We build feed and transfer axes for a large machine-tool manufacturer, who reopens our prices every year. We need an AC servo motor that bolts to our existing gearboxes and belt drives and runs from the amplifiers and cables already in the field. It works all day in both directions, beside gear oil and coolant spray, and must know its position when power returns. A version with a holding brake will follow.

The maker is a motor builder with hand assembly. Its plastic sections are drawn from plain thermoplastic, none thinner than 0.5 mm.

| Item | Target or limit |
|---|---|
| Volume | 6,000 a year |
| Output | 3.5 kW; 16.7 N m at 2,000 rpm, 50.1 N m peak; 2,500 rpm at most |
| Amplifier | 200 V class, 17 A continuous, 51 A peak |
| Position | absolute, 17 bits; turns counted on the amplifier's battery |
| Mounting | flange 176 mm square; pilot 114.3 +0/−0.025, 3 high; four M12 on a 200 circle, holes 13.5 |
| Shaft end | 35 +0.010/0, 75 mm long, plain; tip 79 mm from the mounting face |
| Shaft load at the tip | 2,058 N radial, 980 N axial |
| Bearing life | 20,000 h at full radial load and 2,000 rpm |
| Cable connectors | threads 1 1/2-18 UNEF, 7 pins (power); 1 1/4-18 UNEF, 17 pins (encoder) |
| Room | 210 mm behind the mounting face; 160 mm above the axis |
| Mass | 21 kg at most |
| Surroundings | air to 40 °C, IP65 |
| Price | €380 at the start, then 2% less each year |

**Design reasoning**

Lengths are in mm; z runs rearward from the mounting face.

**What the brief loads**

The amplifier's current fixes the torque constant: 16.7 / 17 = 0.98 N m/A. The hardest mechanical case is 2,058 N at the shaft tip. With bearing centres at z = 19.5 and 130.5 and the tip at −79, the front bearing carries 2,058 × 209.5 / 111 = 3,880 N and the rear 2,058 × 98.5 / 111 = 1,830 N.

**1. Torque from a 164 mm stator**

The flange and its M12 screws limit the diameter. A 164 stator leaves a 6 mm frame wall at the flats. The rotor is 107.4 over its magnets and the stack 84 long, so rated torque asks for 16.7 / (0.0537 × π × 0.1074 × 0.084) = 11 kPa of shear at the rotor, which a naturally cooled magnet motor can hold. There are eight poles in two rows, offset 7.5° to smooth the torque. Glue and a 0.3 aramid band round each row hold the magnets and leave 0.5 of running gap in the 109 bore.

**2. Short end turns: one coil on each tooth**

A winding that spans a whole pole has to bridge about 50 mm between slots. Laid in half circles, its ends stand some 13 mm further out at each end, and the motor grows from 187 to about 213, past the 210 limit. Twelve tooth coils stand only 17 mm out.

The slot mouth is 3 mm, too narrow for a nozzle that feeds 1.58 wire. The core is therefore a chain: eleven hinges of 0.6 mm let it open for winding, then it is rolled shut and welded. Loose tooth segments would open as well, but leave twelve pieces to align by hand.

Each coil has 33 turns of 1.5 wire, with two coils in series and two paths in parallel. That gives 8.5 A / 1.77 mm² = 4.8 A/mm² and about 100 W of copper loss in all.

**3. A frame that grips the stator and stays light**

- A cast iron frame of this shape would weigh about 3 kg more and bring the motor to 22 kg, over the limit.
- A cast aluminium housing needs draft: 1° over 119 mm is 2 mm a side to bore away.
- An extruded 6063 tube has no draft and a cheap die. The price aim settles it.

The frame is shrunk on with 0.3 of grip. At 120 °C, 164 × 11.5 × 10⁻⁶ × 100 = 0.19 of that is lost and 0.11 remains. This still holds about 1,000 N m at a friction of 0.1, so no key is needed. The hollowed corners leave 12.5 mm from each M12 screw's centre to the frame, so a 24 mm washer fits. Four spare screw ports wait for the braked version.

**4. Bearings between the seal and the pilot**

The seal runs on a 40 track, so the front bearing has at least a 40 bore. A 6208 is 80 outside and leaves 1.7 to the four M6 holes on a 90 circle. A 6308, 90 outside, would push those screws to 100 and the cover's O-ring groove to about 113, which leaves no wall inside the 114.3 pilot. The model keeps the 6208, and life suffers (see the check). The rear 6205 floats against a 100 N wave washer. A larger one alone would gain little, as the front bearing lasts hardly longer.

Aluminium grows away from a bearing: 80 × 11.5 × 10⁻⁶ × 85 = 0.08 at 105 °C. Both outer rings therefore sit in steel liners. The front bearing locates the shaft. A circlip holds its inner ring, and a retainer drawn up by four M6 screws holds its outer ring, so an axial 980 N puts only 245 N on each screw.

**5. A seal that faces the customer's oil**

The lip seal's sprung side points outward, so gear oil or a jet closes the lip. It sits in its own cover, sunk in the pilot. The M6 screws that hold this cover also draw up the retainer.

**6. An encoder with bearings of its own**

One step of 17 bits at the 17 mm track radius is 2π × 17 / 131,072 = 0.8 µm. A disc on the motor shaft would wander with the rear bearing's clearance of about 20 µm, some 25 steps. The encoder therefore has two spring-loaded, bonded 688 bearings. A sprung cross coupling takes up misalignment without backlash.

The encoder and its cover stand on a 2.5 plate of glass-filled PPS, held by stainless screws, because the bracket may reach 105 °C. The board is estimated at 93 °C.

**7. Connectors and leads**

The power receptacle stands on a pedestal over a window in the frame and reaches 141 above the axis. Screw terminals under it would need room of their own and a second joint on each lead. The leads are therefore soldered to its cups, and the height without a plug stays within 160. Their slack loops let the receptacle lift clear for soldering. The earth lead ends on a bare milled seat. Inside the encoder cover, a curled harness with a keyed plug lets the cover come 50 off.

**Making**

- Frame: extruded, sawn, bored, tapped, painted. Its registers are finished with the stator in place, true to the stator's bore.
- Brackets: A356 in gravity dies, which cost less than pressure dies at 6,000 a year. They need draft and 1 mm of stock on machined faces.
- Encoder body, encoder cover, pedestal: A380, pressure die-cast, with 0.6 of stock.
- Laminations: 168 of 0.5 electrical steel from one progressive die.
- Insulators, winding guard, heat break, coupling cross: injection moulded.
- Slot liners: PET film, creased cold and cut to length.
- Shaft: C45, turned and ground. Rotor core: C45, turned and milled. Liners, retainer, seal cover, disc hub, bearing spacer: turned.
- Encoder spindle: cold headed, its seats ground. Coupling hubs: sintered.
- Coils: wound from enamelled wire. Encoder board: etched and populated. Pedestal gasket, label: die-cut.
- Bought: bearings, seals, magnets, receptacles, code disc, screws.

**Assembly and service**

1. Stack the core, open it, fit liners and insulators, wind it, roll it shut, weld it. Solder the links, fit the guard, varnish.
2. Heat the frame to 160 °C, drop in the stator, finish the registers.
3. Fit the front bearing and retainer in the bracket; two M4 screws keep them there.
4. Build and balance the rotor. Press on the front end, then fit circlip, seal cover and M6 screws.
5. Lower the rotor into the stator on a guide; screw up the front, then the rear bracket.
6. Screw down the earth terminal, draw the leads through the pedestal and solder them; screw receptacle and pedestal down together.
7. Add heat break, cross and encoder. Turn the encoder to the poles and clamp it.
8. Plug in the harness, close the cover, test.

The encoder comes off from the rear without opening the motor.

**Check against the brief**

- Torque: to be tested. The estimate is 17.9 N m at 17 A and 51.5 at 51 A, less about 0.8 of losses, so the margin is thin.
- 2,500 rpm on the 200 V amplifier: to be tested.
- Position, 17 bits and turn count: to be tested.
- Flange, pilot, shaft end, connectors: met. Flange 176, pilot 114.3 +0/−0.025 by 3, holes 13.5 on 200; end 35 +0.010/0 by 75, tip at 79; the named threads, with 7 and 17 pins.
- Amplifiers and cables in the field: not shown. The buyer must give the encoder's protocol and both pin layouts, and say whether pins E and F reach a thermistor relay.
- Braked version: open. The brake needs two power pins and only G is free; its length must also be worked out against the 23 mm left behind.
- Shaft load: to be tested. The shaft itself sees 2,058 × 75 / 4,209 = 37 MPa at the root of its 35 end and 2,058 × 89.5 / 5,177 = 36 in the circlip groove. A notch factor of 4 makes that 142, under C45's fatigue limit of about 250, but the brackets are still unproven.
- Bearing life: missed. At 2,058 N the rear bearing reaches (14.8 / 1.83)³ × 10⁶ / 120,000 = 4,400 h. 20,000 h goes with 1,250 N at the tip. For 20,000 h, or 2,400 million turns, at full load, the front needs a roller bearing NUP 208 in the 6208's place, which still locates the shaft, and the rear a ball bearing of at least 1.83 × 2,400^(1/3) = 24.5 kN, such as a 6306. Room for it in the rear bracket, a grease seal for the open roller bearing, and the added cost have to be worked out. Motors on gearboxes that put little side load on the shaft keep the two ball bearings, as rollers would skid there.
- Room: met by the motor alone, 187 behind the face and 141 above the axis, cable plugs not counted. The power plug has only 19 left above; if the buyer's 160 includes it, the receptacle must point sideways.
- Mass: met, 19 kg of 21.
- 40 °C air and IP65: to be tested. The NBR seals are good for about 100 °C and the bracket may reach 105, so they must become FKM.
- Winding protection: not safe yet. Plain PET liners are good for about 130 °C, so the 150 °C winding thermistor trips too late to protect them, and a burnt liner lets the winding short to the frame. An earlier trip could stop the motor at rated torque, as the bracket alone may reach 105 °C. The liners must therefore be of PEI film, good for about 170 °C; its creases have to stand the varnish, and the insulators' PBT has to stand 150 °C. The torque test in 40 °C air must show that 16.7 N m doesn't trip the thermistor.
- Volume: the tooling is chosen for 6,000 a year.
- Price: not costed; parts and hours must be summed against €380 and the yearly 2%. The extruded frame, gravity dies, keyless stator and standard bearings serve it.

Trade-offs I accept:

- At 0.5 the slot liners warm the winding slightly.
- The guard has 0.2 of play in the cold frame, less than such a moulding scatters, so it goes in while the frame is hot.
- The bracket spigots have 0 to 0.055 of play, so some will need a light press.
- A new power receptacle must be soldered in.

The model that follows still has the PET liners, the NBR seals and the two ball bearings that fall short of your 20,000 h. All three changes hold up its release.

design.py (build123d, millimetres) builds the pieces and their assembly, and ends with product, the parts list, where each made piece names the folder of its shop programs. Its other words: bodies: what moves as one, the first standing still; joins: how the copies of a body hold; joints: a tree, each at 0 in the pose drawn; flexible: thin and springy; cables: drawn only; order: each copy with the way it comes from, and how far; show: about six seconds of the product at work; stands: false if it is held, hung or bolted down; mounted: what a wall, door or bench holds; in_place: wound, tied or threaded where it sits; carries: the load of its use; yearly: how many are made in a year; spec: the ratings, loads, sizes and flows of such a product; drives: what moves each axis; tolerances: datums, sizes and fits that matter, by piece. Part 1 of 3:

FILE: design.py
"""3.5 kW AC servo motor: 176 mm flange, 2000 rpm, 16.7 N m, 17-bit absolute encoder, no brake.

Pieces on the axis are drawn in the motor's own frame: z runs rearward from the flange face, y is up and the label lies toward +x.
"""

import math

from build123d import *


# Mounting face: flange 176, pilot 114.3 h6, four holes for M12 on 200, shaft end 35 +0.010/0
FLANGE = 176
HALF = FLANGE / 2
FLANGE_T = 18
FLANGE_CLIP = 230
FLANGE_BLEND = 2.5  # round its rear edge, as cast
MOUNT_PCD = 200
MOUNT_HOLE = 13.5
PILOT_D = 114.3
PILOT_H = 3
OUTPUT_D = 35
OUTPUT_L = 75
SHAFT_TIP = -79

# Castings and fits
STOCK = 0.6  # left on pressure die-cast faces that are machined
POUR_STOCK = 1  # the same on the two brackets, which are poured into gravity dies
POUR_R = 1.5
DRAFT = 1.5
CORE_DRAFT = 2.5
SHUT_DRAFT = 4  # on notches whose sides carry on as shut-offs between the halves of a die or mould
EDGE_BREAK = 0.3  # on cut edges that a hand meets
SLIP = 0.08  # play of a spigot
REGISTER_PLAY = 0.02  # of the two brackets' spigots, which centre the bearings in the frame
SPIGOT_LIMITS = (-0.03, 0)  # on the size of their registers, which are H6
TAP_DRILL = {3: 2.5, 4: 3.3, 5: 4.2, 6: 5, 8: 6.8}
PITCH = {3: 0.5, 4: 0.7, 5: 0.8, 6: 1, 8: 1.25}
CLEAR = {3: 3.4, 4: 4.5, 6: 6.6, 8: 9}
GASKET_T = 1  # under the encoder receptacle
GASKET_GAP = 0.8
CORD = 1.5  # of all O-rings
CORD_DEPTH = 1.2
CORD_WIDTH = 2.1

# Frame
FRAME_END = 137
SHOULDER = 57.5  # where the hollowed corners begin
HOLLOW_R = 15
SIDE_FLAT = 38
SIDE_DROP = 2
EDGE_R = 2
GROOVE_W = 4
GROOVE_DEPTH = 2.5
SIDE_GROOVES = (27.5, 36)
TOP_GROOVES = (34, 42, 50)  # repeated underneath
TIE_PCD = 184  # frame screws, in a pinwheel
TIE_ANGLE = 30
TIE_THREAD = 19
NOTCH_W = 19.6
NOTCH_DEPTH = 11
EXTRUDED_BORE = 160
FRONT_BORE = 161
FRONT_REGISTER = 162  # both registers are bored after the stator is shrunk in, true to its bore
REAR_REGISTER = 165
SPIGOT_L = 5
REGISTER_L = SPIGOT_L  # no deeper, so that the boring tool stops short of the winding guard's shoulder
RELIEF_W = 2
WINDOW = (22, 12, 3)  # for the phase leads: width, length, corner
WINDOW_Z = 124
SEAT_DEPTH = 0.2  # the pedestal's seat is milled flat and kept free of paint: it takes the gasket and the earth terminal
SEAT_THREAD = (5.3, 6.1)  # tapped, drilled; blind, so that no water follows the screws in
LABEL = (30, 25, 0.1, 2)  # length, height, thickness, corner
LABEL_Z = 78

# Front bracket, bearing 6208, its cover and its seal 40 x 62 x 7 to DIN 3760
# The 6208 is the largest ball bearing that fits between the seal track and the four screws. 2058 N at the tip is the shaft's limit,
# at which each bearing has an L10 of over 4,400 h at 2000 rpm; it is 20,000 h at 1250 N on the tip, or 1550 N on the middle of the shaft end.
FRONT_DISH = (155, 5)  # inside the spigot: diameter, floor
FRONT_HUB = (118, 12.5)  # behind the seal cover: diameter, end
FRONT_BOSS_D = 106.5
FRONT_RIBS = (8, 4.5, 17)  # count, width, crest
COVER_D = 107.2
RECESS_D = 109
RECESS_Z = 8
WEB_BORE = 72
COVER_PCD = 90
COVER_CBORE = (15, 8)
COVER_RING = 99  # bore of its O-ring
BONDED_SEAL = (6.7, 8.25, 11, 1, 0.15)  # bore, where steel begins, outside, thickness, lip
SEAL = (40, 62, 7)  # its open, sprung side faces out, so that oil and water from outside close the lip
SEAL_DEPTH = 7.5
CLIP_ROOM = 54
FRONT_BEARING = (40, 80, 18)
FRONT_BEARING_Z = 10.5
FRONT_BEARING_END = FRONT_BEARING_Z + FRONT_BEARING[2]
FRONT_LINER_D = 100
FRONT_LINER_L = 16
FRONT_BOSS_END = FRONT_BEARING_Z + FRONT_LINER_L
FRONT_LINER_GRIP = 0.14  # shrunk in with the bracket at 140 C, so that it stays tight in the hot motor
REAR_LINER_GRIP = 0.1
LINER_SET = (0.01, 0.02)  # bores over size, H6 in front and G6 at the rear; both are bored with the liners in their brackets
RETAINER_D = 102
RETAINER_T = 7.3
RETAINER_LIP = 1.8  # stops 0.2 short of the liner, so that the outer ring is clamped
RETAINER_Z = FRONT_BEARING_END - RETAINER_LIP
KEEPER_PCD = 88  # two M4 hold and clock the retainer while the seal cover is off
KEEPER_POCKET = (7.5, 4.5)  # in the seal cover, which their heads clock
CLIP_GROOVE = (37.5, 1.85)  # DIN 471, 40 x 1.75
CLIP_T = 1.75

# Stator: a hinged chain of 12 teeth, wound open with one coil of 33 turns on each, then rolled shut and welded
TEETH = 12
STATOR_D = 164
STATOR_GRIP = 0.3  # shrunk in at 160 C, 125 MPa round the cold frame; at 120 C 0.11 is left, which holds over 1000 N m
STATOR_BORE = 109
SHEET = 0.5
SHEETS = 168
STACK = SHEET * SHEETS
STACK_Z = 36
STACK_END = STACK_Z + STACK
HINGE = (1.2, 0.6)  # behind each slot: relief hole, and the web outside it that bends
SHEAR = 0.01  # the yoke is sheared from the slot to that hole, and its halves butt
WELD_NOTCH = 3  # where the chain's two ends meet
WELD_ANGLE = 255
TOOTH_W = 15
SLOT_TOP = 56.5  # heights along the tooth, from the axis
SLOT_FLOOR = 71.9
SLOT_FLOOR_HALF = 15  # beyond it the floor falls, to deepen the yoke at the hinge
SLOT_APEX = 72.6
SLOT_MOUTH = 3
SLOT_R = 0.5
PEG = (6, 2)
PEG_AT = 77
FILM = 0.5  # of the slot liner, and the radius inside its creases; no thinner channel is drawn
FILM_FLAPS = (4, 10)  # folded over the wound coil from the tooth's tip and from the slot's floor; they part the phases
CUFF = 2.2  # the liner stands out of the stack; with its wall, 2.7 of creepage
CHEEK_HALF = 13.9
CHEEK_SHORT = 12.3  # lets the coil's last end out
CHEEK_R = 7
CHEEK_T = 1.6
CHEEK_H = 16.6
CHEEK_BLEND = CHEEK_T / 2  # in the insulator's inside corners; under the radius of the liner's creases
CHEEK_IN = SLOT_TOP
CHEEK_OUT = SLOT_FLOOR
FOOT = (12, 7.5, 1.5)  # of the insulator, on the yoke
TIE_POST = (2, 3, 17.8)
PEG_L = 2.5
WIRE = 1.5  # 4.8 A/mm2 and 100 W at 17 A
WIRE_OUTSIDE = 1.58  # as sold, over its grade 2 enamel
WIRE_PITCH = 1.6  # turn lies on turn
LAYERS = 4
ROWS = 9
FIRST_LAYER = TOOTH_W / 2 + FILM + WIRE_OUTSIDE / 2 + 0.01
FIRST_ROW = SLOT_FLOOR - FILM - WIRE_PITCH / 2
OVERHANG = CUFF  # of the straight wire beyond the stack
JOG = (60, 2.25, 1.5)  # takes the wire's ends out behind the cheek: angle, radius, straight
TAILS = (4, 6.4)  # straight lengths of the first and the last end
THERMISTOR = (2, 4, 10)
THERMISTOR_AT = 67

# Winding guard: a moulded hood between the joints and links and all earthed metal
GUARD_T = 1
GUARD_GUSSET = 2.4  # inside the lid's edge, to lead the melt round
GUARD_D = 163.8  # at its largest it is still under the stack, and passes the hot frame with it
GUARD_SHOULDER = 128.4
GUARD_NECK = 157.2  # inside the rear spigot
GUARD_BORE = 140
GUARD_NOTCH_END = WINDOW_Z + WINDOW[1] / 2
GUARD_END = STACK_END + TIE_POST[2]

# Rotor: 8 poles in two offset rows; at 125 C it gives 17.9 N m at 17 A and 51.5 N m at 51 A, before losses
POLES = 8
CORE_D = 95
CORE_SEAT = 45
CORE_GRIP = 0.05
CORE_DISH_D = 80
CORE_DISH = (3, 6)  # front, rear
RIB = (1.5, 3.5)  # between the magnets, at each end of the core: width, length
RIB_D = 97  # over the ribs, and over the land that parts the rows
RIB_RELIEF = (3, 1.2, 4)  # beside each rib, so that its flank is straight: width, depth, length
MAGNET_L = 41.6
MAGNET_GLUE = 0.05
MAGNET_CROWN = 6.2
MAGNET_R = 27
MAGNET_SPAN = 43
SKEW = 7.5
BAND_T = 0.3
COLLAR_D = 49
SEAT_GRIP = 0.01  # k5 under the inner rings

# Rear bracket and bearing 6205
REAR_END = 146
REAR_DISH = (158.5, 141.5)  # inside the spigot: diameter, floor
DISH_LEAD = 1.2
REAR_BOSS_D = 65
REAR_RIBS = (6, 4, 2.4)  # count, width, height
SCREW_BOSS_Z = 136
REAR_BEARING = (25, 52, 15)
REAR_BEARING_Z = 123
REAR_BEARING_END = REAR_BEARING_Z + REAR_BEARING[2]
REAR_ABUTMENT = 32
WAVE = (51.6, 43.5, 0.6, 2.4)  # outside, inside, sheet, working height; free, it stands 3.9
REAR_LINER_D = 58
REAR_LINER_LIP = 44
REAR_LINER_END = 142
REAR_BORE = 48
PAD_Z = 146.5
PAD_FLATS = 90
PAD_CLIP = 110
PAD_PCD = 100
PAD_THREAD = (7.5, 8.8)  # tapped, drilled
REGISTER_D = 75
REGISTER_Z = 144.5

# Heat break: encoder and cover stand on it and touch no metal of the motor but their stainless screws.
# With the bracket at 105 C in air of 40 C, the cover is at 76 C and the board at 93 C
BREAK_T = 2.5
BREAK_Z = PAD_Z + BREAK_T
BREAK_SPIGOT = (2, 1.7)  # wall, length
BREAK_BOSS = 7
BREAK_BORE = 48

# Cross coupling
STUB_D = 15
STUB_GRIP = 0.035
HUB = (36, 6)  # a full disc, so that the encoder stands 2.7 proud until the prongs are in the slots
HUB_SLOT = (4, 12.5)  # width, where it begins
HUB_Z = REAR_BEARING_END + 0.5
SHAFT_END = HUB_Z + HUB[1]
CROSS_T = 3.2
CROSS_D = 38
CROSS_BORE = 22
CROSS_PLAY = 0.3
CROSS_TAB = (3.4, HUB_SLOT[0] + 0.14, 3)  # at the root; two prongs spring against the slot's flanks, so there is no backlash
CROSS_REACH = 15.1
PRONG = (1.2, 2, 0.8)  # thickness; depth and width of the well beside its root
ENCODER_HUB_Z = SHAFT_END + CROSS_T + 2 * CROSS_PLAY

# Encoder
BODY_FLANGE_D = 74
BODY_FLANGE_T = 4
BODY_SPIGOT_L = 2
BODY_BELL = (41.5, 48)  # over the coupling: inside, outside
BODY_WEB = 3
BODY_BOSS_D = 22.5
POST_D = 6.5
LED_BOSS = 9
LEAD_CHANNEL = (13, 2.8)
BODY_PCD = 67
BODY_ANGLES = (90, 180, 300)  # uneven, so that it goes in one way only
BODY_SWING = 16  # degrees of slot, to set it to the poles
SMALL_BEARING = (8, 16, 5)
SMALL_BEARING_Z = 156
ENCODER_WIRE = 10  # the spindle is headed from it; a step of that size bears on the inner ring
ENCODER_COLLAR = (17, 1)  # stops the hub: diameter, length
HEADED_R = 0.25
GLUE_GAP = 0.025  # on the diameter of a bonded seat
SPACER = (13, 1.1)  # bore, length
SMALL_WAVE = (15.6, 12.8, 0.2, 0.9)  # spreads the outer rings with 20 N, so that the pair has no play; free, it stands 1.9
SMALL_BEARING_END = SMALL_BEARING_Z + 2 * SMALL_BEARING[2] + SPACER[1] + SMALL_WAVE[3]
BODY_LIP = (13.6, 1)
DISC = (12, 42, 1)
DISC_Z = 171  # leaves 0.5 to the reading chip under the board
DISC_SEAT = 24
TRACK_R = 17
LED_Z = 164
LED_SEAT = (5.5, 1)
RING_MAGNET = (8, 12, 3)
POST_PCD = 52
POST_ANGLE = 30
POST_THREAD = (6.2, 8)
BOARD = (60, 14, 1.6)  # outside, centre hole, thickness
BOARD_Z = 173.5
BOARD_HOLE = 3.7  # 0.35 of travel each way, to set the reading chip on its tracks
ALIGN_HOLES = (2.1, 54)  # for the aligner's two pins: diameter, spacing
SOCKET = (14, 9.5, 6.4)
SOCKET_Y = 16
LED_PADS = (1.27, 27.5)
BODY_LENGTH = 187
CAP_D = 82
CAP_WALL = 3
CAP_FLANGE_T = 4
CAP_RING = 80
TURRET_W = 38.5
TURRET_TOP = 59
TURRET_CORE = (31, 11)  # across, corner
TURRET_POCKETS = (15.3, 43.5, 4.8, 8)  # place, diameter, depth

# Pedestal: its own frame has z up from its foot and y rearward from the receptacle's axis
PEDESTAL_H = 28
PEDESTAL_ROWS = ((0, 23.3, -36, 25), (14, 23, -34.6, 24.4), (PEDESTAL_H, 22.7, -31.5, 23.8))  # height, half width, front, rear
PEDESTAL_R = 3
PEDESTAL_BLEND = 1.6  # round the top, as cast
PEDESTAL_WALLS = (3.2, 2.6, 4)  # sides and ends at the foot, roof
COLUMN = 10  # the receptacle's four screws run through these into the frame, outside the terminal room
PEDESTAL_FEET = (5.2, 1.2)  # round the screws; they stop the gasket's squeeze at 20%
PEDESTAL_GASKET_T = 1.5
POWER_RING = 38  # bore of the O-ring under the receptacle
EARTH_AT = (8, -27)
RECEPTACLE_THREAD = (8.5, 10)
GASKET_LIP = 1  # over the window
EARTH_WASHER = (5.3, 10, 1)  # ISO 7089

# Receptacles to MIL-DTL-5015: size 24 (1 1/2-18 UNEF) for power, size 20 (1 1/4-18 UNEF) for the encoder
POWER = dict(z=110, thread=38.1, flange=44.5, holes=34.9, hole=3.7, t=3, high=23.7, barrel=35, opening=36, pin=3.6, cup=7, rings=((0, 1, 0), (10.5, 6, 30)))
SIGNAL = dict(z=168, thread=31.75, flange=38.1, holes=29.4, hole=3.2, t=2.5, high=21.4, barrel=28.6, pin=1.6, cup=4, rings=((4.5, 6, 0), (9.5, 11, 90)))
BARREL_L = 9
PIN_L = 12.5

ON = (Align.CENTER, Align.CENTER, Align.MIN)
UNDER = (Align.CENTER, Align.CENTER, Align.MAX)


def tan(degrees):
    return math.tan(math.radians(degrees))


def polar(radius, degrees):
    return radius * math.cos(math.radians(degrees)), radius * math.sin(math.radians(degrees))


def draft(height):
    """How far a cored wall leans over that height."""
    return height * tan(CORE_DRAFT)


def top_plane(height, z):
    """A level plane at that height over the axis, with its normal up and its y rearward."""
    return Plane((0, height, z), x_dir=(-1, 0, 0), z_dir=(0, 1, 0))


def blend(points, closed=False):
    """Steps (end, centre of the arc or None) along points (a, b). A third number rounds that corner; a negative one chamfers it."""
    steps = []
    for k, (a, b, *size) in enumerate(points):
        here = Vector(a, b)
        if not size or not closed and k in (0, len(points) - 1):
            steps.append((here, None))
            continue
        back, ahead = ((Vector(*points[n % len(points)][:2]) - here).normalized() for n in (k - 1, k + 1))
        half = back.get_angle(ahead) / 2
        reach = size[0] / tan(half) if size[0] > 0 else -size[0]
        centre = here + (back + ahead).normalized() * math.hypot(reach, size[0]) if size[0] > 0 else None
        steps += [(here + back * reach, None), (here + ahead * reach, centre)]
    return steps


def outline(points):
    """The face inside a closed run of points, as for blend."""
    steps = blend(points, closed=True)
    with BuildSketch() as sketch:
        with BuildLine():
            for (start, _), (end, centre) in zip(steps[-1:] + steps, steps):
                if centre is not None:
                    ThreePointArc(start, centre + (start + end - centre * 2).normalized() * (start - centre).length, end)
                elif (end - start).length > 1e-6:
                    Line(start, end)
        make_face()
    return sketch.sketch


def section(*points):
    """A half section (radius, z), to be revolved about z."""
    return Plane.XZ * outline(points)


def clipped_square(flats, across, corner):
    with BuildSketch() as sketch:
        Rectangle(flats, flats)
        Circle(across / 2, mode=Mode.INTERSECT)
        fillet(sketch.vertices(), corner)
    return sketch.sketch


def bore(d, depth):
    """A flat-bottomed hole, down from the current locations."""
    Cylinder(d / 2, depth, align=UNDER, mode=Mode.SUBTRACT)


def tapped(d, thread, drilled):
    """A blind tapped hole with the drill's point, down from the current locations."""
    core = TAP_DRILL[d] / 2
    bore(d, thread)
    bore(2 * core, drilled)
    with Locations((0, 0, -drilled)):
        Cone(0, core, core / tan(70), align=UNDER, mode=Mode.SUBTRACT)


def facing_front(z):
    return Location((0, 0, z), (180, 0, 0))


def ring(inside, outside, length, edge=0):
    with BuildPart() as part:
        Cylinder(outside / 2, length, align=ON)
        Hole(inside / 2)
        if edge:
            chamfer(part.edges().filter_by(GeomType.CIRCLE), edge)
    return part.part


def rounded_box(x0, x1, y0, y1, corner):
    return [(x0, y0, corner), (x1, y0, corner), (x1, y1, corner), (x0, y1, corner)]


def receptacle_screws(kind):
    return [(x * kind["holes"] / 2, y * kind["holes"] / 2) for x, y in ((1, 1), (-1, 1), (-1, -1), (1, -1))]


def pedestal_foot(play=0):
    _, half, front, rear = PEDESTAL_ROWS[0]
    return rounded_box(-half - play, half + play, front - play, rear + play, PEDESTAL_R + play)


def ribs(count, first, r0, r1, width, z, height):
    """Radial ribs with draft that stand on the plane at z."""
    with BuildPart() as part:
        with BuildSketch(Plane.XY.offset(z)):
            with PolarLocations((r0 + r1) / 2, count, first):
                Rectangle(r1 - r0, width)
        extrude(amount=height, taper=CORE_DRAFT)
    return part.part


def spigot_groove(root, way):
    """From and to, along z, of the O-ring groove in a spigot that stands on root."""
    return sorted((root + way * 1.2, root + way * (1.2 + CORD_WIDTH)))


# Frame


def frame_points(grooves=True):
    """The extruded outline: flat in the middle of each side, hollowed at the corners."""

    def groove(at):
        return [(HALF, at - GROOVE_W / 2, 0.5), (HALF - GROOVE_DEPTH, at - GROOVE_W / 2, 0.8),
                (HALF - GROOVE_DEPTH, at + GROOVE_W / 2, 0.8), (HALF, at + GROOVE_W / 2, 0.5)]

    side = [p for at in SIDE_GROOVES for p in groove(at)] if grooves else [(HALF, SIDE_FLAT, 100)]
    top = [(y, x, r) for at in TOP_GROOVES for x, y, r in groove(at)][::-1] if grooves else []
    quarter = [*side, (HALF - SIDE_DROP, SHOULDER, EDGE_R), (SHOULDER, SHOULDER, HOLLOW_R), (SHOULDER, HALF, EDGE_R), *top]
    half = quarter + [(-x, y, r) for x, y, r in quarter[::-1]]
    return half + [(-x, -y, r) for x, y, r in half]


TIES = [polar(TIE_PCD / 2, TIE_ANGLE + 90 * k) for k in range(4)]
SPARE_PORTS = [polar(TIE_PCD / 2, -TIE_ANGLE + 90 * k) for k in range(4)]  # for the brake version's housing
REAR_MOUTH = [(REAR_REGISTER / 2 + 0.5, FRAME_END), (REAR_REGISTER / 2, FRAME_END - 1),
              (REAR_REGISTER / 2, FRAME_END - REGISTER_L), (STATOR_D / 2, FRAME_END - REGISTER_L - 1)]
STATOR_SEAT = [(STATOR_D / 2, STACK_Z), (FRONT_BORE / 2, STACK_Z)]
FRONT_MOUTH = [(FRONT_REGISTER / 2 + 0.5, FLANGE_T), (FRONT_REGISTER / 2, FLANGE_T + 1),
               (FRONT_REGISTER / 2, FLANGE_T + REGISTER_L), (FRONT_BORE / 2, FLANGE_T + REGISTER_L + 1)]
FRAME_RELIEF = STATOR_D + 0.2  # squares the corner at the stator's shoulder
SEAT_PLANE = top_plane(HALF - SEAT_DEPTH, POWER["z"])
SEAT_PLAY = 0.2


def make_frame():
    with BuildPart() as frame:
        extrude(Plane.XY.offset(FLANGE_T) * outline(frame_points()), FRAME_END - FLANGE_T, dir=(0, 0, 1))
        chamfer(frame.edges().filter_by(Axis.Z, reverse=True), EDGE_BREAK)
        revolve(section((0, FRAME_END), *REAR_MOUTH, *STATOR_SEAT, *FRONT_MOUTH[::-1], (0, FLANGE_T)), Axis.Z, mode=Mode.SUBTRACT)
        with Locations((0, 0, STACK_Z + RELIEF_W)):
            bore(FRAME_RELIEF, RELIEF_W)
        with Locations(*TIES, *SPARE_PORTS):
            Hole(TAP_DRILL[8] / 2, FRAME_END)
        with Locations(*TIES), Locations((0, 0, FRAME_END), facing_front(FLANGE_T)):
            bore(8, TIE_THREAD)
        extrude(SEAT_PLANE * outline(pedestal_foot(SEAT_PLAY)), SEAT_DEPTH, dir=(0, 1, 0), mode=Mode.SUBTRACT)
        with BuildSketch(top_plane(HALF, WINDOW_Z)):
            RectangleRounded(*WINDOW)
        extrude(amount=-10, mode=Mode.SUBTRACT)
        with Locations(SEAT_PLANE):
            with Locations(*receptacle_screws(POWER)):
                tapped(3, *SEAT_THREAD)
            with Locations(EARTH_AT):
                bore(5, 10)
    return frame.part


def make_label():
    with BuildPart() as label:
        with BuildSketch():
            RectangleRounded(LABEL[0], LABEL[1], LABEL[3])
        extrude(amount=LABEL[2])
    return label.part


# Front bracket

FRONT_SPIGOT = FRONT_REGISTER - REGISTER_PLAY
FRONT_SPIGOT_END = FLANGE_T + SPIGOT_L
FRONT_FACE = [(FLANGE_CLIP / 2 + 1, 0), (PILOT_D / 2, 0), (PILOT_D / 2, -PILOT_H, -0.5), (RECESS_D / 2 - 1.5, -PILOT_H)]
FRONT_RECESS = [(RECESS_D / 2 + 0.3, -PILOT_H), (RECESS_D / 2, 0.3 - PILOT_H), (RECESS_D / 2, RECESS_Z),
                (WEB_BORE / 2, RECESS_Z, -0.5), (WEB_BORE / 2, FRONT_BEARING_Z + 1)]
FRONT_BACK = [(FLANGE_CLIP / 2 + 1, FLANGE_T), (FRONT_SPIGOT / 2, FLANGE_T), (FRONT_SPIGOT / 2, FRONT_SPIGOT_END, -0.5), (FRONT_SPIGOT / 2 - 5, FRONT_SPIGOT_END)]
FRONT_SEAT = [(FRONT_LINER_D / 2 + 5, FRONT_BOSS_END), (FRONT_LINER_D / 2, FRONT_BOSS_END, -0.5),
              (FRONT_LINER_D / 2, FRONT_BEARING_Z), (WEB_BORE / 2 - 1, FRONT_BEARING_Z)]
FRONT_CORED = [(0, -PILOT_H - POUR_STOCK), (RECESS_D / 2 - POUR_STOCK, -PILOT_H - POUR_STOCK),
               (RECESS_D / 2 - POUR_STOCK - draft(RECESS_Z + PILOT_H), RECESS_Z - POUR_STOCK, POUR_R), (WEB_BORE / 2 - POUR_STOCK, RECESS_Z - POUR_STOCK),
               (WEB_BORE / 2 - POUR_STOCK - draft(5), FRONT_BEARING_Z + POUR_STOCK), (0, FRONT_BEARING_Z + POUR_STOCK)]
COVER_SCREWS = [polar(COVER_PCD / 2, 45 + 90 * k) for k in range(4)]
KEEPER_SCREWS = [polar(KEEPER_PCD / 2, 180 * k) for k in range(2)]
MOUNTS = [polar(MOUNT_PCD / 2, 45 + 90 * k) for k in range(4)]


def notch_sketch(z):
    """The outline of one notch at the depth z under the mounting face."""
    with BuildSketch() as sketch:
        with Locations((TIES[0][0] + 10, TIES[0][1])):
            SlotCenterToCenter(20, NOTCH_W - 2 * z * tan(SHUT_DRAFT))
    return sketch.sketch


def screw_notches():
    """The four notches in the flange's edge that sink the frame screws."""
    with BuildPart() as notch:
        extrude(Plane.XY.offset(-POUR_STOCK) * notch_sketch(-POUR_STOCK), NOTCH_DEPTH + POUR_STOCK, taper=SHUT_DRAFT)
        fillet(notch.edges().group_by(Axis.Z)[-1], 1)
    return [notch.part.rotate(Axis.Z, 90 * k) for k in range(4)]


def front_casting():
    nose, face = -PILOT_H - POUR_STOCK, -POUR_STOCK
    back, lip, end, shoulder = (z + POUR_STOCK for z in (FLANGE_T, FRONT_SPIGOT_END, FRONT_BOSS_END, FRONT_BEARING_Z))
    pilot, spigot, seat = PILOT_D / 2 + POUR_STOCK, FRONT_SPIGOT / 2 + POUR_STOCK, FRONT_LINER_D / 2 - POUR_STOCK
    dish, floor, hub, shelf, boss = FRONT_DISH[0] / 2, FRONT_DISH[1], FRONT_HUB[0] / 2, FRONT_HUB[1], FRONT_BOSS_D / 2
    count, width, crest = FRONT_RIBS
    outside = [(0, nose), (pilot, nose), (pilot + draft(PILOT_H), face, POUR_R), (HALF - 3, face),
               (HALF - 3, back), (spigot + draft(SPIGOT_L), back, POUR_R), (spigot, lip)]
    inside = [(dish, lip), (dish - draft(lip - floor), floor, 3), (hub, floor, 2.5), (hub - draft(shelf - floor), shelf, 2), (boss + draft(end - shelf), shelf, 2),
              (boss, end), (seat, end), (seat - draft(FRONT_LINER_L), shoulder, POUR_R), (0, shoulder)]
    with BuildPart() as casting:
        extrude(Plane.XY.offset(face) * clipped_square(FLANGE, FLANGE_CLIP, 3), back - face, taper=1)
        fillet(casting.edges().group_by(Axis.Z)[-1], FLANGE_BLEND)
        with Locations((0, 0, back)):
            bore(FRONT_SPIGOT - 3, back - face)
        revolve(section(*outside, *inside), Axis.Z)
        add(ribs(count, 180 / count, boss - 1, dish + 1.5, width, floor - 1, crest - floor + 1))
        fillet(casting.edges(Select.NEW), POUR_R)
        revolve(section(*FRONT_CORED), Axis.Z, mode=Mode.SUBTRACT)
        add(screw_notches(), mode=Mode.SUBTRACT)
        with Locations(*MOUNTS), Locations((0, 0, face)):
            Cone(MOUNT_HOLE / 2 - POUR_STOCK - draft(back - face), MOUNT_HOLE / 2 - POUR_STOCK, back - face, align=ON, mode=Mode.SUBTRACT)
    return casting.part


def make_front_bracket():
    with BuildPart() as bracket:
        add(front_casting())
        revolve(section(*FRONT_FACE, (0, -PILOT_H), (0, -9), (FRONT_FACE[0][0], -9)), Axis.Z, mode=Mode.SUBTRACT)
        revolve(section((0, -PILOT_H), *FRONT_RECESS, (0, FRONT_RECESS[-1][1])), Axis.Z, mode=Mode.SUBTRACT)
        revolve(section(*FRONT_BACK, (FRONT_BACK[-1][0], 30), (FRONT_BACK[0][0], 30)), Axis.Z, mode=Mode.SUBTRACT)
        revolve(section(*FRONT_SEAT, (FRONT_SEAT[-1][0], 30), (FRONT_SEAT[0][0], 30)), Axis.Z, mode=Mode.SUBTRACT)
        with Locations((0, 0, spigot_groove(FLANGE_T, 1)[0])):
            add(ring(FRONT_REGISTER - 2 * CORD_DEPTH, FRONT_REGISTER + 1, CORD_WIDTH), mode=Mode.SUBTRACT)
        chamfer(bracket.faces().filter_by(Plane.XY).sort_by(SortBy.AREA)[-1].outer_wire().edges(), EDGE_BREAK)
        with Locations(*MOUNTS), Locations(facing_front(0), (0, 0, FLANGE_T)):
            CounterSinkHole(MOUNT_HOLE / 2, MOUNT_HOLE / 2 + EDGE_BREAK, FLANGE_T, 90)
        with Locations(*TIES):
            Hole(CLEAR[8] / 2)
        with Locations(*COVER_SCREWS):
            Hole(CLEAR[6] / 2)
        with Locations(*KEEPER_SCREWS):
            Hole(CLEAR[4] / 2)
    return bracket.part


COVER_OUTSIDE = [((WEB_BORE - SLIP) / 2, RECESS_Z + 2, -0.4), ((WEB_BORE - SLIP) / 2, RECESS_Z), (COVER_D / 2, RECESS_Z, -0.5), (COVER_D / 2, -PILOT_H, -0.3)]
COVER_INSIDE = [(SEAL[1] / 2, -PILOT_H, -0.4), (SEAL[1] / 2, SEAL_DEPTH - PILOT_H), (CLIP_ROOM / 2, SEAL_DEPTH - PILOT_H, -0.3), (CLIP_ROOM / 2, RECESS_Z + 2)]


def make_seal_cover():
    with BuildPart() as cover:
        revolve(section(*COVER_OUTSIDE, *COVER_INSIDE), Axis.Z)
        with Locations(*COVER_SCREWS), Locations(facing_front(-PILOT_H)):
            CounterBoreHole(CLEAR[6] / 2, COVER_CBORE[0] / 2, COVER_CBORE[1])
            CounterSinkHole(COVER_CBORE[0] / 2, COVER_CBORE[0] / 2 + EDGE_BREAK, COVER_CBORE[1], 90)
        with Locations(*KEEPER_SCREWS), Locations((0, 0, RECESS_Z)):
            bore(*KEEPER_POCKET)
        with Locations((0, 0, RECESS_Z - CORD_DEPTH)):
            add(ring(COVER_RING, COVER_RING + 2 * CORD_WIDTH, CORD_DEPTH), mode=Mode.SUBTRACT)
    return cover.part


def make_front_liner():
    """Its holes are drilled through those of the bracket once it is shrunk in, so it needs no clocking."""
    with BuildPart() as liner:
        add(ring(FRONT_BEARING[1] + LINER_SET[0], FRONT_LINER_D + FRONT_LINER_GRIP, FRONT_LINER_L, 0.5))
        with Locations(*COVER_SCREWS):
            Hole(CLEAR[6] / 2)
        with Locations(*KEEPER_SCREWS):
            Hole(CLEAR[4] / 2)
    return liner.part


RETAINER_INSIDE = [(FRONT_BEARING[1] / 2 + 0.05, 0, -0.3), (FRONT_BEARING[1] / 2 + 0.05, RETAINER_LIP), (WEB_BORE / 2, RETAINER_LIP, -0.3), (WEB_BORE / 2, RETAINER_T)]


def make_retainer():
    with BuildPart() as retainer:
        revolve(section(*RETAINER_INSIDE, (RETAINER_D / 2, RETAINER_T, -0.5), (RETAINER_D / 2, 0, -0.5)), Axis.Z)
        with Locations(*COVER_SCREWS):
            Hole(6 / 2)
        with Locations(*KEEPER_SCREWS):
            Hole(4 / 2)
    return retainer.part


# Rear bracket

REAR_SPIGOT = REAR_REGISTER - REGISTER_PLAY
REAR_SPIGOT_END = FRAME_END - SPIGOT_L
REAR_FACE = [(TIE_PCD / 2 + 15, FRAME_END), (REAR_SPIGOT / 2, FRAME_END), (REAR_SPIGOT / 2, REAR_SPIGOT_END, -0.5), (REAR_SPIGOT / 2 - 5, REAR_SPIGOT_END)]
REAR_LEAD = [(REAR_DISH[0] / 2 + DISH_LEAD, REAR_SPIGOT_END), (REAR_DISH[0] / 2 - 0.5, REAR_SPIGOT_END + DISH_LEAD + 0.5)]
REAR_SEAT = [(REAR_LINER_D / 2 + 5, REAR_BEARING_Z), (REAR_LINER_D / 2, REAR_BEARING_Z, -0.5), (REAR_LINER_D / 2, REAR_LINER_END),
             (REAR_BORE / 2, REAR_LINER_END), (REAR_BORE / 2, REGISTER_Z + 1)]
REAR_PAD = [(PAD_CLIP / 2 + 1, PAD_Z), (REGISTER_D / 2, PAD_Z, -0.5), (REGISTER_D / 2, REGISTER_Z), (REAR_BORE / 2 - 1, REGISTER_Z)]
PAD_SCREWS = [polar(PAD_PCD / 2, 45 + 90 * k) for k in range(4)]
BODY_SCREWS = [polar(BODY_PCD / 2, angle) for angle in BODY_ANGLES]


def rear_casting():
    face, lip, end, shoulder = (z - POUR_STOCK for z in (FRAME_END, REAR_SPIGOT_END, REAR_BEARING_Z, REAR_LINER_END))
    pad, recess = PAD_Z + POUR_STOCK, REGISTER_Z + POUR_STOCK
    seat, hole, register = (d / 2 - POUR_STOCK for d in (REAR_LINER_D, REAR_BORE, REGISTER_D))
    spigot, dish, floor, boss = REAR_SPIGOT / 2 + POUR_STOCK, REAR_DISH[0] / 2, REAR_DISH[1], REAR_BOSS_D / 2
    count, width, height = REAR_RIBS
    outside = [(REAR_SPIGOT / 2, recess), (HALF - 2.5, REGISTER_Z), (HALF - 2.5, face), (spigot + draft(SPIGOT_L), face, POUR_R), (spigot, lip)]
    inside = [(dish, lip), (dish - draft(floor - lip), floor, 2), (boss + draft(floor - end), floor, 2), (boss, end),
              (seat, end), (seat - draft(shoulder - end), shoulder, POUR_R), (hole, shoulder), (hole - draft(recess - shoulder), recess)]
    with BuildPart() as casting:
        extrude(Plane.XY.offset(face) * outline(frame_points(grooves=False)), REAR_END - face, taper=1)
        fillet(casting.edges().group_by(Axis.Z)[-1], 1.2)
        extrude(Plane.XY.offset(REAR_END) * clipped_square(PAD_FLATS, PAD_CLIP, 3), pad - REAR_END, taper=5)
        fillet(casting.faces().filter_by(Plane.XY).sort_by(Axis.Z)[-2].inner_wires().edges(), POUR_R)
        with Locations(facing_front(face)):
            bore(REAR_SPIGOT - 3, recess - face)
        revolve(section(*outside, *inside), Axis.Z)
        with Locations(facing_front(floor + 0.5)):
            add(ribs(count, 180 / count, boss - 1.5, dish + 1.5, width, 0, height + 0.5))
            fillet(casting.edges(Select.NEW), POUR_R)
            with Locations(*PAD_SCREWS):
                Cone(5, 4.6, floor + 0.5 - SCREW_BOSS_Z, align=ON)
            fillet(casting.edges(Select.NEW), POUR_R)
        with Locations(*BODY_SCREWS), Locations(facing_front(floor + 0.5)):
            Cone(4, 3.6, floor + 0.5 - SCREW_BOSS_Z, align=ON)
        revolve(section((0, recess), (register - draft(pad - recess), recess, POUR_R), (register, pad), (0, pad)), Axis.Z, mode=Mode.SUBTRACT)
    return casting.part


def make_rear_bracket():
    with BuildPart() as bracket:
        add(rear_casting())
        revolve(section(*REAR_FACE, (REAR_FACE[-1][0], 120), (REAR_FACE[0][0], 120)), Axis.Z, mode=Mode.SUBTRACT)
        revolve(section(*REAR_LEAD, (REAR_LEAD[-1][0], REAR_SPIGOT_END)), Axis.Z, mode=Mode.SUBTRACT)
        revolve(section(*REAR_SEAT, (0, REAR_SEAT[-1][1]), (0, 120), (REAR_SEAT[0][0], 120)), Axis.Z, mode=Mode.SUBTRACT)
        revolve(section(*REAR_PAD, (REAR_PAD[-1][0], 150), (REAR_PAD[0][0], 150)), Axis.Z, mode=Mode.SUBTRACT)
        with Locations((0, 0, spigot_groove(FRAME_END, -1)[0])):
            add(ring(REAR_REGISTER - 2 * CORD_DEPTH, REAR_REGISTER + 1, CORD_WIDTH), mode=Mode.SUBTRACT)
        with Locations((0, 0, PAD_Z)):
            with Locations(*TIES):
                Hole(CLEAR[8] / 2)
            with Locations(*BODY_SCREWS):
                bore(3, PAD_Z - SCREW_BOSS_Z)
            with Locations(*PAD_SCREWS):
                tapped(4, *PAD_THREAD)
    return bracket.part


REAR_LINER_L = REAR_LINER_END - REAR_BEARING_Z
REAR_LINER_BORE = REAR_BEARING[1] + LINER_SET[1]
REAR_LINER_INSIDE = [(REAR_LINER_BORE / 2, 0, -0.5), (REAR_LINER_BORE / 2, REAR_BEARING[2] + WAVE[3]),
                     (REAR_LINER_LIP / 2, REAR_BEARING[2] + WAVE[3]), (REAR_LINER_LIP / 2, REAR_LINER_L)]


def make_rear_liner():
    outer = (REAR_LINER_D + REAR_LINER_GRIP) / 2
    with BuildPart() as liner:
        revolve(section(*REAR_LINER_INSIDE, (outer, REAR_LINER_L, -0.5), (outer, 0, -0.3)), Axis.Z)
    return liner.part


BREAK_SPIGOT_END = PAD_Z - BREAK_SPIGOT[1]
BREAK_OUTSIDE = [((REGISTER_D - SLIP) / 2 - 0.3, BREAK_SPIGOT_END), ((REGISTER_D - SLIP) / 2, BREAK_SPIGOT_END + 0.3), ((REGISTER_D - SLIP) / 2, PAD_Z)]
BREAK_STOCK = 0.3


def break_groove():
    with BuildPart() as groove:
        with Locations((0, 0, PAD_Z)):
            add(ring(CAP_RING, CAP_RING + 2 * CORD_WIDTH, CORD_DEPTH))
    return groove.part


def break_moulding():
    """A plate that bears on the pad, with a spigot and three bosses; inside the spigot it stands clear of the bracket."""
    outer, inner = REGISTER_D / 2 + BREAK_STOCK, REGISTER_D / 2 - BREAK_SPIGOT[0]
    with BuildPart() as plate:
        extrude(Plane.XY.offset(PAD_Z) * clipped_square(PAD_FLATS, PAD_CLIP, 3), BREAK_T, taper=1)
        revolve(section((outer, PAD_Z), (outer - 0.05, BREAK_SPIGOT_END), (inner + 0.05, BREAK_SPIGOT_END), (inner, PAD_Z)), Axis.Z)
        with Locations(*BODY_SCREWS), Locations((0, 0, REGISTER_Z)):
            Cone(BREAK_BOSS / 2, BREAK_BOSS / 2 + 0.05, PAD_Z - REGISTER_Z, align=ON)
        add(break_groove(), mode=Mode.SUBTRACT)
        Hole(BREAK_BORE / 2 - BREAK_STOCK, BODY_LENGTH)
        with Locations(*BODY_SCREWS):
            Hole(CLEAR[3] / 2, BODY_LENGTH)
        with Locations(*PAD_SCREWS):
            Hole(CLEAR[4] / 2, BODY_LENGTH)
    return plate.part


def make_heat_break():
    with BuildPart() as plate:
        add(break_moulding())
        revolve(section(*BREAK_OUTSIDE, (REGISTER_D / 2 + 1, PAD_Z), (REGISTER_D / 2 + 1, BREAK_SPIGOT_END)), Axis.Z, mode=Mode.SUBTRACT)
        Hole(BREAK_BORE / 2, BODY_LENGTH)
    return plate.part


# Stator


def slot_points():
    """The slot beside the tooth that stands on +y, from its mouth round to its mouth."""
    half = 180 / TEETH

    def tip(y):
        return y * tan(half) - SLOT_MOUTH / 2 / math.cos(math.radians(half))

    mouth = STATOR_BORE / 2 - 4
    side = [(tip(mouth), mouth), (tip(SLOT_TOP), SLOT_TOP, 0.3), (TOOTH_W / 2, SLOT_TOP, SLOT_R), (TOOTH_W / 2, SLOT_FLOOR, SLOT_R),
            (SLOT_FLOOR_HALF, SLOT_FLOOR, 1)]
    other = [(*tuple(Vector(-x, y).rotate(Axis.Z, -2 * half))[:2], *r) for x, y, *r in side[::-1]]
    return [*side, (*polar(SLOT_APEX, 90 - half), 2), *other]


STATOR_R = (STATOR_D + STATOR_GRIP) / 2
HINGE_R = STATOR_R - HINGE[1] - HINGE[0] / 2
# The joints of the yoke: angle, and the radius and diameter of the hole that ends the cut
YOKE_JOINTS = [(WELD_ANGLE, STATOR_R, WELD_NOTCH), *((WELD_ANGLE + 360 / TEETH * k, HINGE_R, HINGE[0]) for k in range(1, TEETH))]


def make_lamination():
    """Stamped round, and opened on its eleven hinges to a straight comb for winding: the cheeks then stand 14 apart."""
    with BuildPart() as lamination:
        with BuildSketch():
            Circle(STATOR_R)
            Circle(STATOR_BORE / 2, mode=Mode.SUBTRACT)
            with PolarLocations(0, TEETH):
                add(outline(slot_points()), mode=Mode.SUBTRACT)
                with Locations((0, PEG_AT)):
                    SlotOverall(*PEG, mode=Mode.SUBTRACT)
            for angle, radius, hole in YOKE_JOINTS:
                with PolarLocations(radius, 1, angle):
                    Circle(hole / 2, mode=Mode.SUBTRACT)
                    Rectangle(radius - SLOT_APEX + 1, SHEAR, align=(Align.MAX, Align.CENTER), mode=Mode.SUBTRACT)
        extrude(amount=SHEET)
    return lamination.part


FILM_BACK = FIRST_LAYER + (LAYERS - 0.5) * WIRE_PITCH + FILM  # the outside of the flaps


def make_slot_liner():
    """A channel of cold-creased film that wraps one side of a coil."""
    tip, floor = SLOT_TOP + FILM_FLAPS[0], SLOT_FLOOR - FILM_FLAPS[1]
    with BuildPart() as liner:
        with BuildSketch():
            add(outline(rounded_box(TOOTH_W / 2, FILM_BACK, SLOT_TOP, SLOT_FLOOR, 2 * FILM)))
            add(outline(rounded_box(TOOTH_W / 2 + FILM, FILM_BACK - FILM, SLOT_TOP + FILM, SLOT_FLOOR - FILM, FILM)), mode=Mode.SUBTRACT)
            with Locations((FILM_BACK, (tip + floor) / 2)):
                Rectangle(4 * FILM, floor - tip, mode=Mode.SUBTRACT)
        extrude(amount=STACK + 2 * CUFF)
    return liner.part


SADDLE_H = OVERHANG + TOOTH_W / 2 + FILM


def saddle_hollow():
    """Cores out the insulator's saddle from underneath."""
    radius = TOOTH_W / 2 - CHEEK_T
    with BuildPart() as hollow:
        with BuildSketch():
            with Locations((0, (CHEEK_IN + CHEEK_OUT) / 2)):
                Rectangle(2 * radius + 1, CHEEK_OUT - CHEEK_IN)
        extrude(amount=SADDLE_H, taper=1)
        extrude(Plane.XZ * outline([(radius + 0.1, 0), (radius - 0.1, SADDLE_H - CHEEK_T, radius - 0.2), (0.1 - radius, SADDLE_H - CHEEK_T, radius - 0.2),
                                    (-radius - 0.1, 0)]), SLOT_FLOOR, dir=(0, 1, 0), mode=Mode.INTERSECT)
        fillet(hollow.edges().filter_by(Axis.Y, reverse=True).filter_by(lambda edge: edge.center().Z > 0.1), CHEEK_BLEND)
    return hollow.part


def make_insulator():
    """Caps one end of a tooth: a saddle for the end turns between two cheeks, a post for the links and the guard, and a peg."""
    saddle = TOOTH_W / 2
    with BuildPart() as insulator:
        for left, right, y in ((-CHEEK_HALF, CHEEK_HALF, CHEEK_IN - CHEEK_T / 2), (-CHEEK_SHORT, CHEEK_HALF, CHEEK_OUT + CHEEK_T / 2)):
            with BuildPart():
                with BuildSketch():
                    with Locations((0, y)):
                        Rectangle(2 * CHEEK_HALF + 3, CHEEK_T)
                extrude(amount=CHEEK_H + 1, taper=0.6)
                extrude(Plane.XZ * outline([(left, 0), (right, 0), (right - 0.3, CHEEK_H, CHEEK_R), (left + 0.3, CHEEK_H, CHEEK_R)]),
                        PEG_AT, dir=(0, 1, 0), mode=Mode.INTERSECT)
        with BuildSketch(Plane.XZ.offset(0.5 - CHEEK_IN)):
            with Locations((0, SADDLE_H - saddle)):
                Circle(saddle)
                Rectangle(2 * saddle, SADDLE_H - saddle, align=(Align.CENTER, Align.MAX))
            Rectangle(3 * saddle, saddle, align=(Align.CENTER, Align.MAX), mode=Mode.SUBTRACT)
        extrude(amount=CHEEK_IN - CHEEK_OUT - 1)
        fillet(insulator.edges(Select.NEW).filter_by(lambda edge: edge.center().Z > 0.1), CHEEK_BLEND)
        add(saddle_hollow(), mode=Mode.SUBTRACT)
        with BuildSketch():
            with Locations((0, CHEEK_OUT + 0.5)):
                Rectangle(*TIE_POST[:2], align=(Align.CENTER, Align.MIN))
        extrude(amount=TIE_POST[2], taper=0.6)
        fillet(insulator.edges(Select.NEW).filter_by(lambda edge: edge.length > CHEEK_H / 2), CHEEK_BLEND)
        with BuildSketch():
            with Locations((0, CHEEK_OUT + 0.5)):
                RectangleRounded(*FOOT[:2], 1, align=(Align.CENTER, Align.MIN))
        extrude(amount=FOOT[2], taper=1)
        fillet(insulator.edges(Select.NEW).filter_by_position(Axis.Z, FOOT[2] - 0.01, FOOT[2] + 0.01), CHEEK_BLEND / 2)
        with BuildSketch(Plane.XZ.offset(1 - CHEEK_OUT)):  # a slit that lets the coil's first end out
            with Locations((FIRST_LAYER, CHEEK_H)):
                Trapezoid(WIRE + 0.9, CHEEK_H - FOOT[2], 89.2, rotation=180, align=(Align.CENTER, Align.MIN))
        extrude(amount=-CHEEK_T - 2, mode=Mode.SUBTRACT)
        with BuildSketch():
            with Locations((0, PEG_AT)):
                SlotOverall(PEG[0] - 0.1, PEG[1] - 0.1)
        extrude(amount=-PEG_L)
    return insulator.part

def coil_bars():
    """Where the straight runs of wire lie in the two slots, (x, y), in the order of winding. Layers climb at the front end, rows step at the rear."""
    seats = [(0, 0)] + [(layer, row) for layer in range(LAYERS) for row in (range(ROWS - 2, -1, -1) if layer % 2 else range(1, ROWS))]
    bars = []
    for (layer, row), (then, _) in zip(seats, seats[1:] + seats[-1:]):
        y = FIRST_ROW - row * WIRE_PITCH
        bars += [(FIRST_LAYER + layer * WIRE_PITCH, y), (-FIRST_LAYER - then * WIRE_PITCH, y)]
    return bars


JOG_OUT = 2 * JOG[1] * (1 - math.cos(math.radians(JOG[0]))) + JOG[2] * math.sin(math.radians(JOG[0]))
JOG_UP = 2 * JOG[1] * math.sin(math.radians(JOG[0])) + JOG[2] * math.cos(math.radians(JOG[0]))
TAIL_ENDS = [STACK + OVERHANG + JOG_UP + tail for tail in TAILS]


def make_coil():
    bars, ends = coil_bars(), (STACK + OVERHANG, -OVERHANG)
    reach = JOG[1] * tan(JOG[0] / 2)
    with BuildPart() as coil:
        with BuildLine() as wire:
            for k, (x, y) in enumerate(bars):
                run = Line((x, y, ends[k % 2]), (x, y, ends[1 - k % 2]))
                if k + 1 < len(bars):
                    TangentArc(run @ 1, (*bars[k + 1], ends[1 - k % 2]), tangent=run % 1)
            for (x, y), tail in zip((bars[0], bars[-1]), TAIL_ENDS):
                FilletPolyline((x, y, ends[0]), (x, y, ends[0] + reach + 0.001), (x, y + JOG_OUT, ends[0] + JOG_UP - reach),
                               (x, y + JOG_OUT, tail), radius=JOG[1] - 0.05)
        with BuildSketch(Plane.XY.offset(TAIL_ENDS[0])):
            with Locations((bars[0][0], bars[0][1] + JOG_OUT)):
                Circle(WIRE_OUTSIDE / 2)
        sweep(path=wire.wire())
    return coil.part


def guard_points(wall):
    """Skirt, shoulder, neck and lid of the guard: its outside, or that less a wall."""
    skirt, neck, shoulder = GUARD_D / 2 - wall, GUARD_NECK / 2 - wall, GUARD_SHOULDER - wall * tan(22.5)
    waist = skirt - (GUARD_SHOULDER - STACK_END) * tan(0.6)
    rise = shoulder + waist - neck
    return [(skirt, STACK_END), (waist, shoulder, 1.5 - wall), (neck, rise, 0.5 + wall),
            (neck - draft(GUARD_END - wall - rise), GUARD_END - wall, -GUARD_GUSSET if wall else 1.5), (0, GUARD_END - wall)]


def guard_hollow():
    with BuildPart() as hollow:
        revolve(section((0, STACK_END), *guard_points(GUARD_T)), Axis.Z)
    return hollow.part


def guard_notch():
    """Lets the leads out under the frame's window. It widens toward the skirt's edge, and the mould's parting follows it."""
    height = GUARD_NOTCH_END - STACK_END
    top, foot = WINDOW[0] / 2, WINDOW[0] / 2 + height * tan(SHUT_DRAFT)
    with BuildPart() as notch:
        extrude(Plane.XZ * outline([(foot, STACK_END), (top, GUARD_NOTCH_END, GUARD_T), (-top, GUARD_NOTCH_END, GUARD_T), (-foot, STACK_END)]), GUARD_D, dir=(0, 1, 0))
    return notch.part


def make_winding_guard():
    with BuildPart() as guard:
        revolve(section((0, STACK_END), *guard_points(0)), Axis.Z)
        add(guard_hollow(), mode=Mode.SUBTRACT)
        with BuildSketch(Plane.XY.offset(GUARD_END)):
            Circle(GUARD_BORE / 2)
            with PolarLocations(CHEEK_OUT + 0.5 + TIE_POST[1] / 2, TEETH):  # the posts centre and clock it
                Rectangle(TIE_POST[1], TIE_POST[0])
        extrude(amount=-GUARD_T - GUARD_GUSSET, mode=Mode.SUBTRACT)
        add(guard_notch(), mode=Mode.SUBTRACT)
    return guard.part


# Rotor

CORE_FRONT = STACK_Z + CORE_DISH[0]
CORE_BACK = STACK_END - CORE_DISH[1]
STEP_Z = SHAFT_TIP + OUTPUT_L
CENTRE_HOLES = ((3.15, 7.5, 7.5), (1.6, 3.35, 3.5))  # DIN 332 A, front and rear: pilot, cone, depth
JOURNALS = dict(output=OUTPUT_D, seal=SEAL[0], front=FRONT_BEARING[0] + SEAT_GRIP, core=CORE_SEAT + CORE_GRIP, rear=REAR_BEARING[0] + SEAT_GRIP, stub=STUB_D + STUB_GRIP)


def undercut(radius, shoulder, way, stock):
    """DIN 509 E relief, 0.3 deep, where a ground seat that runs that way meets its shoulder."""
    return [(radius + stock, shoulder - way * (2.5 + stock / tan(15))), (radius - 0.3, shoulder - way * 1.4), (radius - 0.3, shoulder, 0.6)]


def shaft_ends(stock=0):
    """The outline from the tip to the collar, and from the rear end to the collar; stock is left for grinding."""
    r = {name: d / 2 for name, d in JOURNALS.items()}
    groove = FRONT_BEARING_Z - CLIP_GROOVE[1]
    front = [(r["output"] + stock, SHAFT_TIP, -1.2 - stock), (r["output"] + stock, STEP_Z, 1), (r["seal"] - 0.8, STEP_Z),
             (r["seal"] + stock, STEP_Z + 1.2), (r["seal"] + stock, groove),
             (r["front"] + stock, FRONT_BEARING_Z), *undercut(r["front"], FRONT_BEARING_END, 1, stock), (COLLAR_D / 2, FRONT_BEARING_END, -0.5)]
    rear = [(r["stub"] + stock, SHAFT_END, -0.5 - stock), (r["stub"] + stock, HUB_Z), (r["rear"] + stock, HUB_Z, -0.5 - stock),
            *undercut(r["rear"], REAR_BEARING_Z, -1, stock), (REAR_ABUTMENT / 2, REAR_BEARING_Z, -0.3),
            (REAR_ABUTMENT / 2, CORE_BACK, 2), (r["core"] + stock, CORE_BACK, -1 - stock), *undercut(r["core"], CORE_FRONT, -1, stock), (COLLAR_D / 2, CORE_FRONT, -0.3)]
    return front, rear


def centre_hole(z, way, pilot, cone, depth):
    return [(0, z + way * depth), (pilot / 2, z + way * (depth - pilot / 2 / tan(59))), (pilot / 2, z + way * (cone - pilot) / 2 / tan(30)), (cone / 2, z)]


def make_shaft():
    front, rear = shaft_ends()
    with BuildPart() as shaft:
        revolve(section(*centre_hole(SHAFT_TIP, 1, *CENTRE_HOLES[0]), *front, *rear[::-1], *centre_hole(SHAFT_END, -1, *CENTRE_HOLES[1])[::-1]), Axis.Z)
        with Locations((0, 0, FRONT_BEARING_Z - CLIP_GROOVE[1])):
            add(ring(CLIP_GROOVE[0], COLLAR_D, CLIP_GROOVE[1]), mode=Mode.SUBTRACT)
    return shaft.part


CORE_FRONT_FACE = [(CORE_DISH_D / 2, 0, -0.5), (CORE_DISH_D / 2, CORE_DISH[0], 1), (CORE_SEAT / 2, CORE_DISH[0], -1)]
CORE_REAR_FACE = [(CORE_DISH_D / 2, STACK, -0.5), (CORE_DISH_D / 2, STACK - CORE_DISH[1], 1), (CORE_SEAT / 2, STACK - CORE_DISH[1], -0.5)]


CORE_ENDS = (facing_front(0), Location((0, 0, STACK), (0, 0, SKEW)))
RELIEF_AT = (math.sqrt((CORE_D / 2 - RIB_RELIEF[1] + RIB_RELIEF[0] / 2) ** 2 - ((RIB[0] + RIB_RELIEF[0]) / 2) ** 2), (RIB[0] + RIB_RELIEF[0]) / 2)


def make_rotor_core():
    """Each magnet lies between two ribs and against the land in the middle; the ribs of the two ends set the rows' offset."""
    seat, land = CORE_D / 2, RIB_D / 2
    with BuildPart() as core:
        revolve(section((seat, 0), *CORE_FRONT_FACE, *CORE_REAR_FACE[::-1], (seat, STACK),
                        (seat, STACK - MAGNET_L), (land, STACK - MAGNET_L), (land, MAGNET_L), (seat, MAGNET_L)), Axis.Z)
        for end in CORE_ENDS:
            with BuildSketch(Plane(end)):
                with PolarLocations(seat, POLES, 180 / POLES):
                    Rectangle(4, RIB[0] + RIB_RELIEF[0])
                Circle(land, mode=Mode.INTERSECT)
            extrude(amount=-RIB[1])
            with BuildSketch(Plane(end)):
                with PolarLocations(RELIEF_AT[0] + 2, POLES, 180 / POLES), GridLocations(0, 2 * RELIEF_AT[1], 1, 2):
                    SlotCenterToCenter(4, RIB_RELIEF[0])
            extrude(amount=-RIB_RELIEF[2], mode=Mode.SUBTRACT)
    return core.part


CROWN_CENTRE = CORE_D / 2 + MAGNET_CROWN - MAGNET_R


def make_magnet():
    with BuildPart() as magnet:
        with BuildSketch():
            with Locations((CROWN_CENTRE, 0)):
                Circle(MAGNET_R)
            Circle(CORE_D / 2 + MAGNET_GLUE, mode=Mode.SUBTRACT)
            Polygon((0, 0), polar(CORE_D, -MAGNET_SPAN / 2), polar(CORE_D, MAGNET_SPAN / 2), align=None, mode=Mode.INTERSECT)
        extrude(amount=MAGNET_L)
    return magnet.part


def make_band():
    """Roving wound taut over the crowns of one row."""

    def hull(radius):
        return outline([(*polar(CROWN_CENTRE + radius / math.cos(math.pi / POLES), 360 / POLES * k), radius) for k in range(POLES)])

    with BuildPart() as band:
        with BuildSketch():
            add(hull(MAGNET_R + BAND_T))
            add(hull(MAGNET_R), mode=Mode.SUBTRACT)
        extrude(amount=MAGNET_L)
    return band.part


def make_putty():
    with BuildPart() as putty:
        revolve(section((CORE_DISH_D / 2 - 7, 0), (CORE_DISH_D / 2 - 1, 0), (CORE_DISH_D / 2 - 1, 2.5, 1), (CORE_DISH_D / 2 - 6, 2.5, 1.5)), Axis.Z, 24)
    return putty.part


# Coupling and encoder


def hub_sketch(hole):
    with BuildSketch() as sketch:
        Circle(HUB[0] / 2)
        with PolarLocations(HUB_SLOT[1], 2):
            RectangleRounded(HUB[0] / 2, HUB_SLOT[0], 0.8, align=(Align.MIN, Align.CENTER), mode=Mode.SUBTRACT)
        fillet([v for v in sketch.vertices() if abs(v.X) > HUB[0] / 2 - 0.5 and abs(v.Y) > 1], 0.5)
        Circle(hole / 2, mode=Mode.SUBTRACT)
    return sketch.sketch


def make_coupling_hub():
    with BuildPart() as hub:
        extrude(hub_sketch(STUB_D), HUB[1])
    return hub.part


CROSS_FACES = (facing_front(0), Location((0, 0, CROSS_T), (0, 0, 90)))


def cross_wells():
    """The two wells in one face of the cross, which lengthen its prongs."""
    with BuildPart() as wells:
        with BuildSketch():
            with PolarLocations(CROSS_REACH, 2):
                RectangleRounded(CROSS_TAB[0] + 2 * PRONG[2], CROSS_TAB[1] + 2 * PRONG[2], 0.6)
        extrude(amount=-PRONG[1], taper=1)
    return wells.part


def make_coupling_cross():
    (length, width, height), (thick, sunk, _) = CROSS_TAB, PRONG
    with BuildPart() as cross:
        add(ring(CROSS_BORE, CROSS_D, CROSS_T))
        for face in CROSS_FACES:
            add(face * cross_wells(), mode=Mode.SUBTRACT)
            with BuildSketch(Plane(face).offset(-sunk)):
                with PolarLocations(CROSS_REACH, 2), GridLocations(0, width - thick, 1, 2):
                    Rectangle(length, thick)
            extrude(amount=sunk + height, taper=0.6)
        chamfer(cross.edges().group_by(Axis.Z)[0] + cross.edges().group_by(Axis.Z)[-1], 0.3)
    return cross.part


ENCODER_COLLAR_Z = ENCODER_HUB_Z + HUB[1]
ENCODER_SHAFT_END = DISC_Z + DISC[2] + RING_MAGNET[2]


def encoder_shaft_points(stock=0):
    """The outline from the rear end to the front, as headed; stock is left for grinding both seats and their shoulders."""
    seat, stub = (SMALL_BEARING[0] - GLUE_GAP) / 2 + stock, JOURNALS["stub"] / 2 + stock
    wire, collar, back = ENCODER_WIRE / 2, ENCODER_COLLAR[0] / 2, ENCODER_COLLAR_Z + ENCODER_COLLAR[1]
    return [(seat, ENCODER_SHAFT_END, -0.3 - stock), (seat, SMALL_BEARING_Z + stock), (wire, SMALL_BEARING_Z + stock, HEADED_R), (wire, back, HEADED_R),
            (collar, back, HEADED_R), (collar, ENCODER_COLLAR_Z - stock, HEADED_R), (stub, ENCODER_COLLAR_Z - stock), (stub, ENCODER_HUB_Z, -0.5 - stock)]


def make_encoder_shaft():
    with BuildPart() as shaft:
        revolve(section((0, ENCODER_SHAFT_END), *encoder_shaft_points(), (0, ENCODER_HUB_Z)), Axis.Z)
    return shaft.part
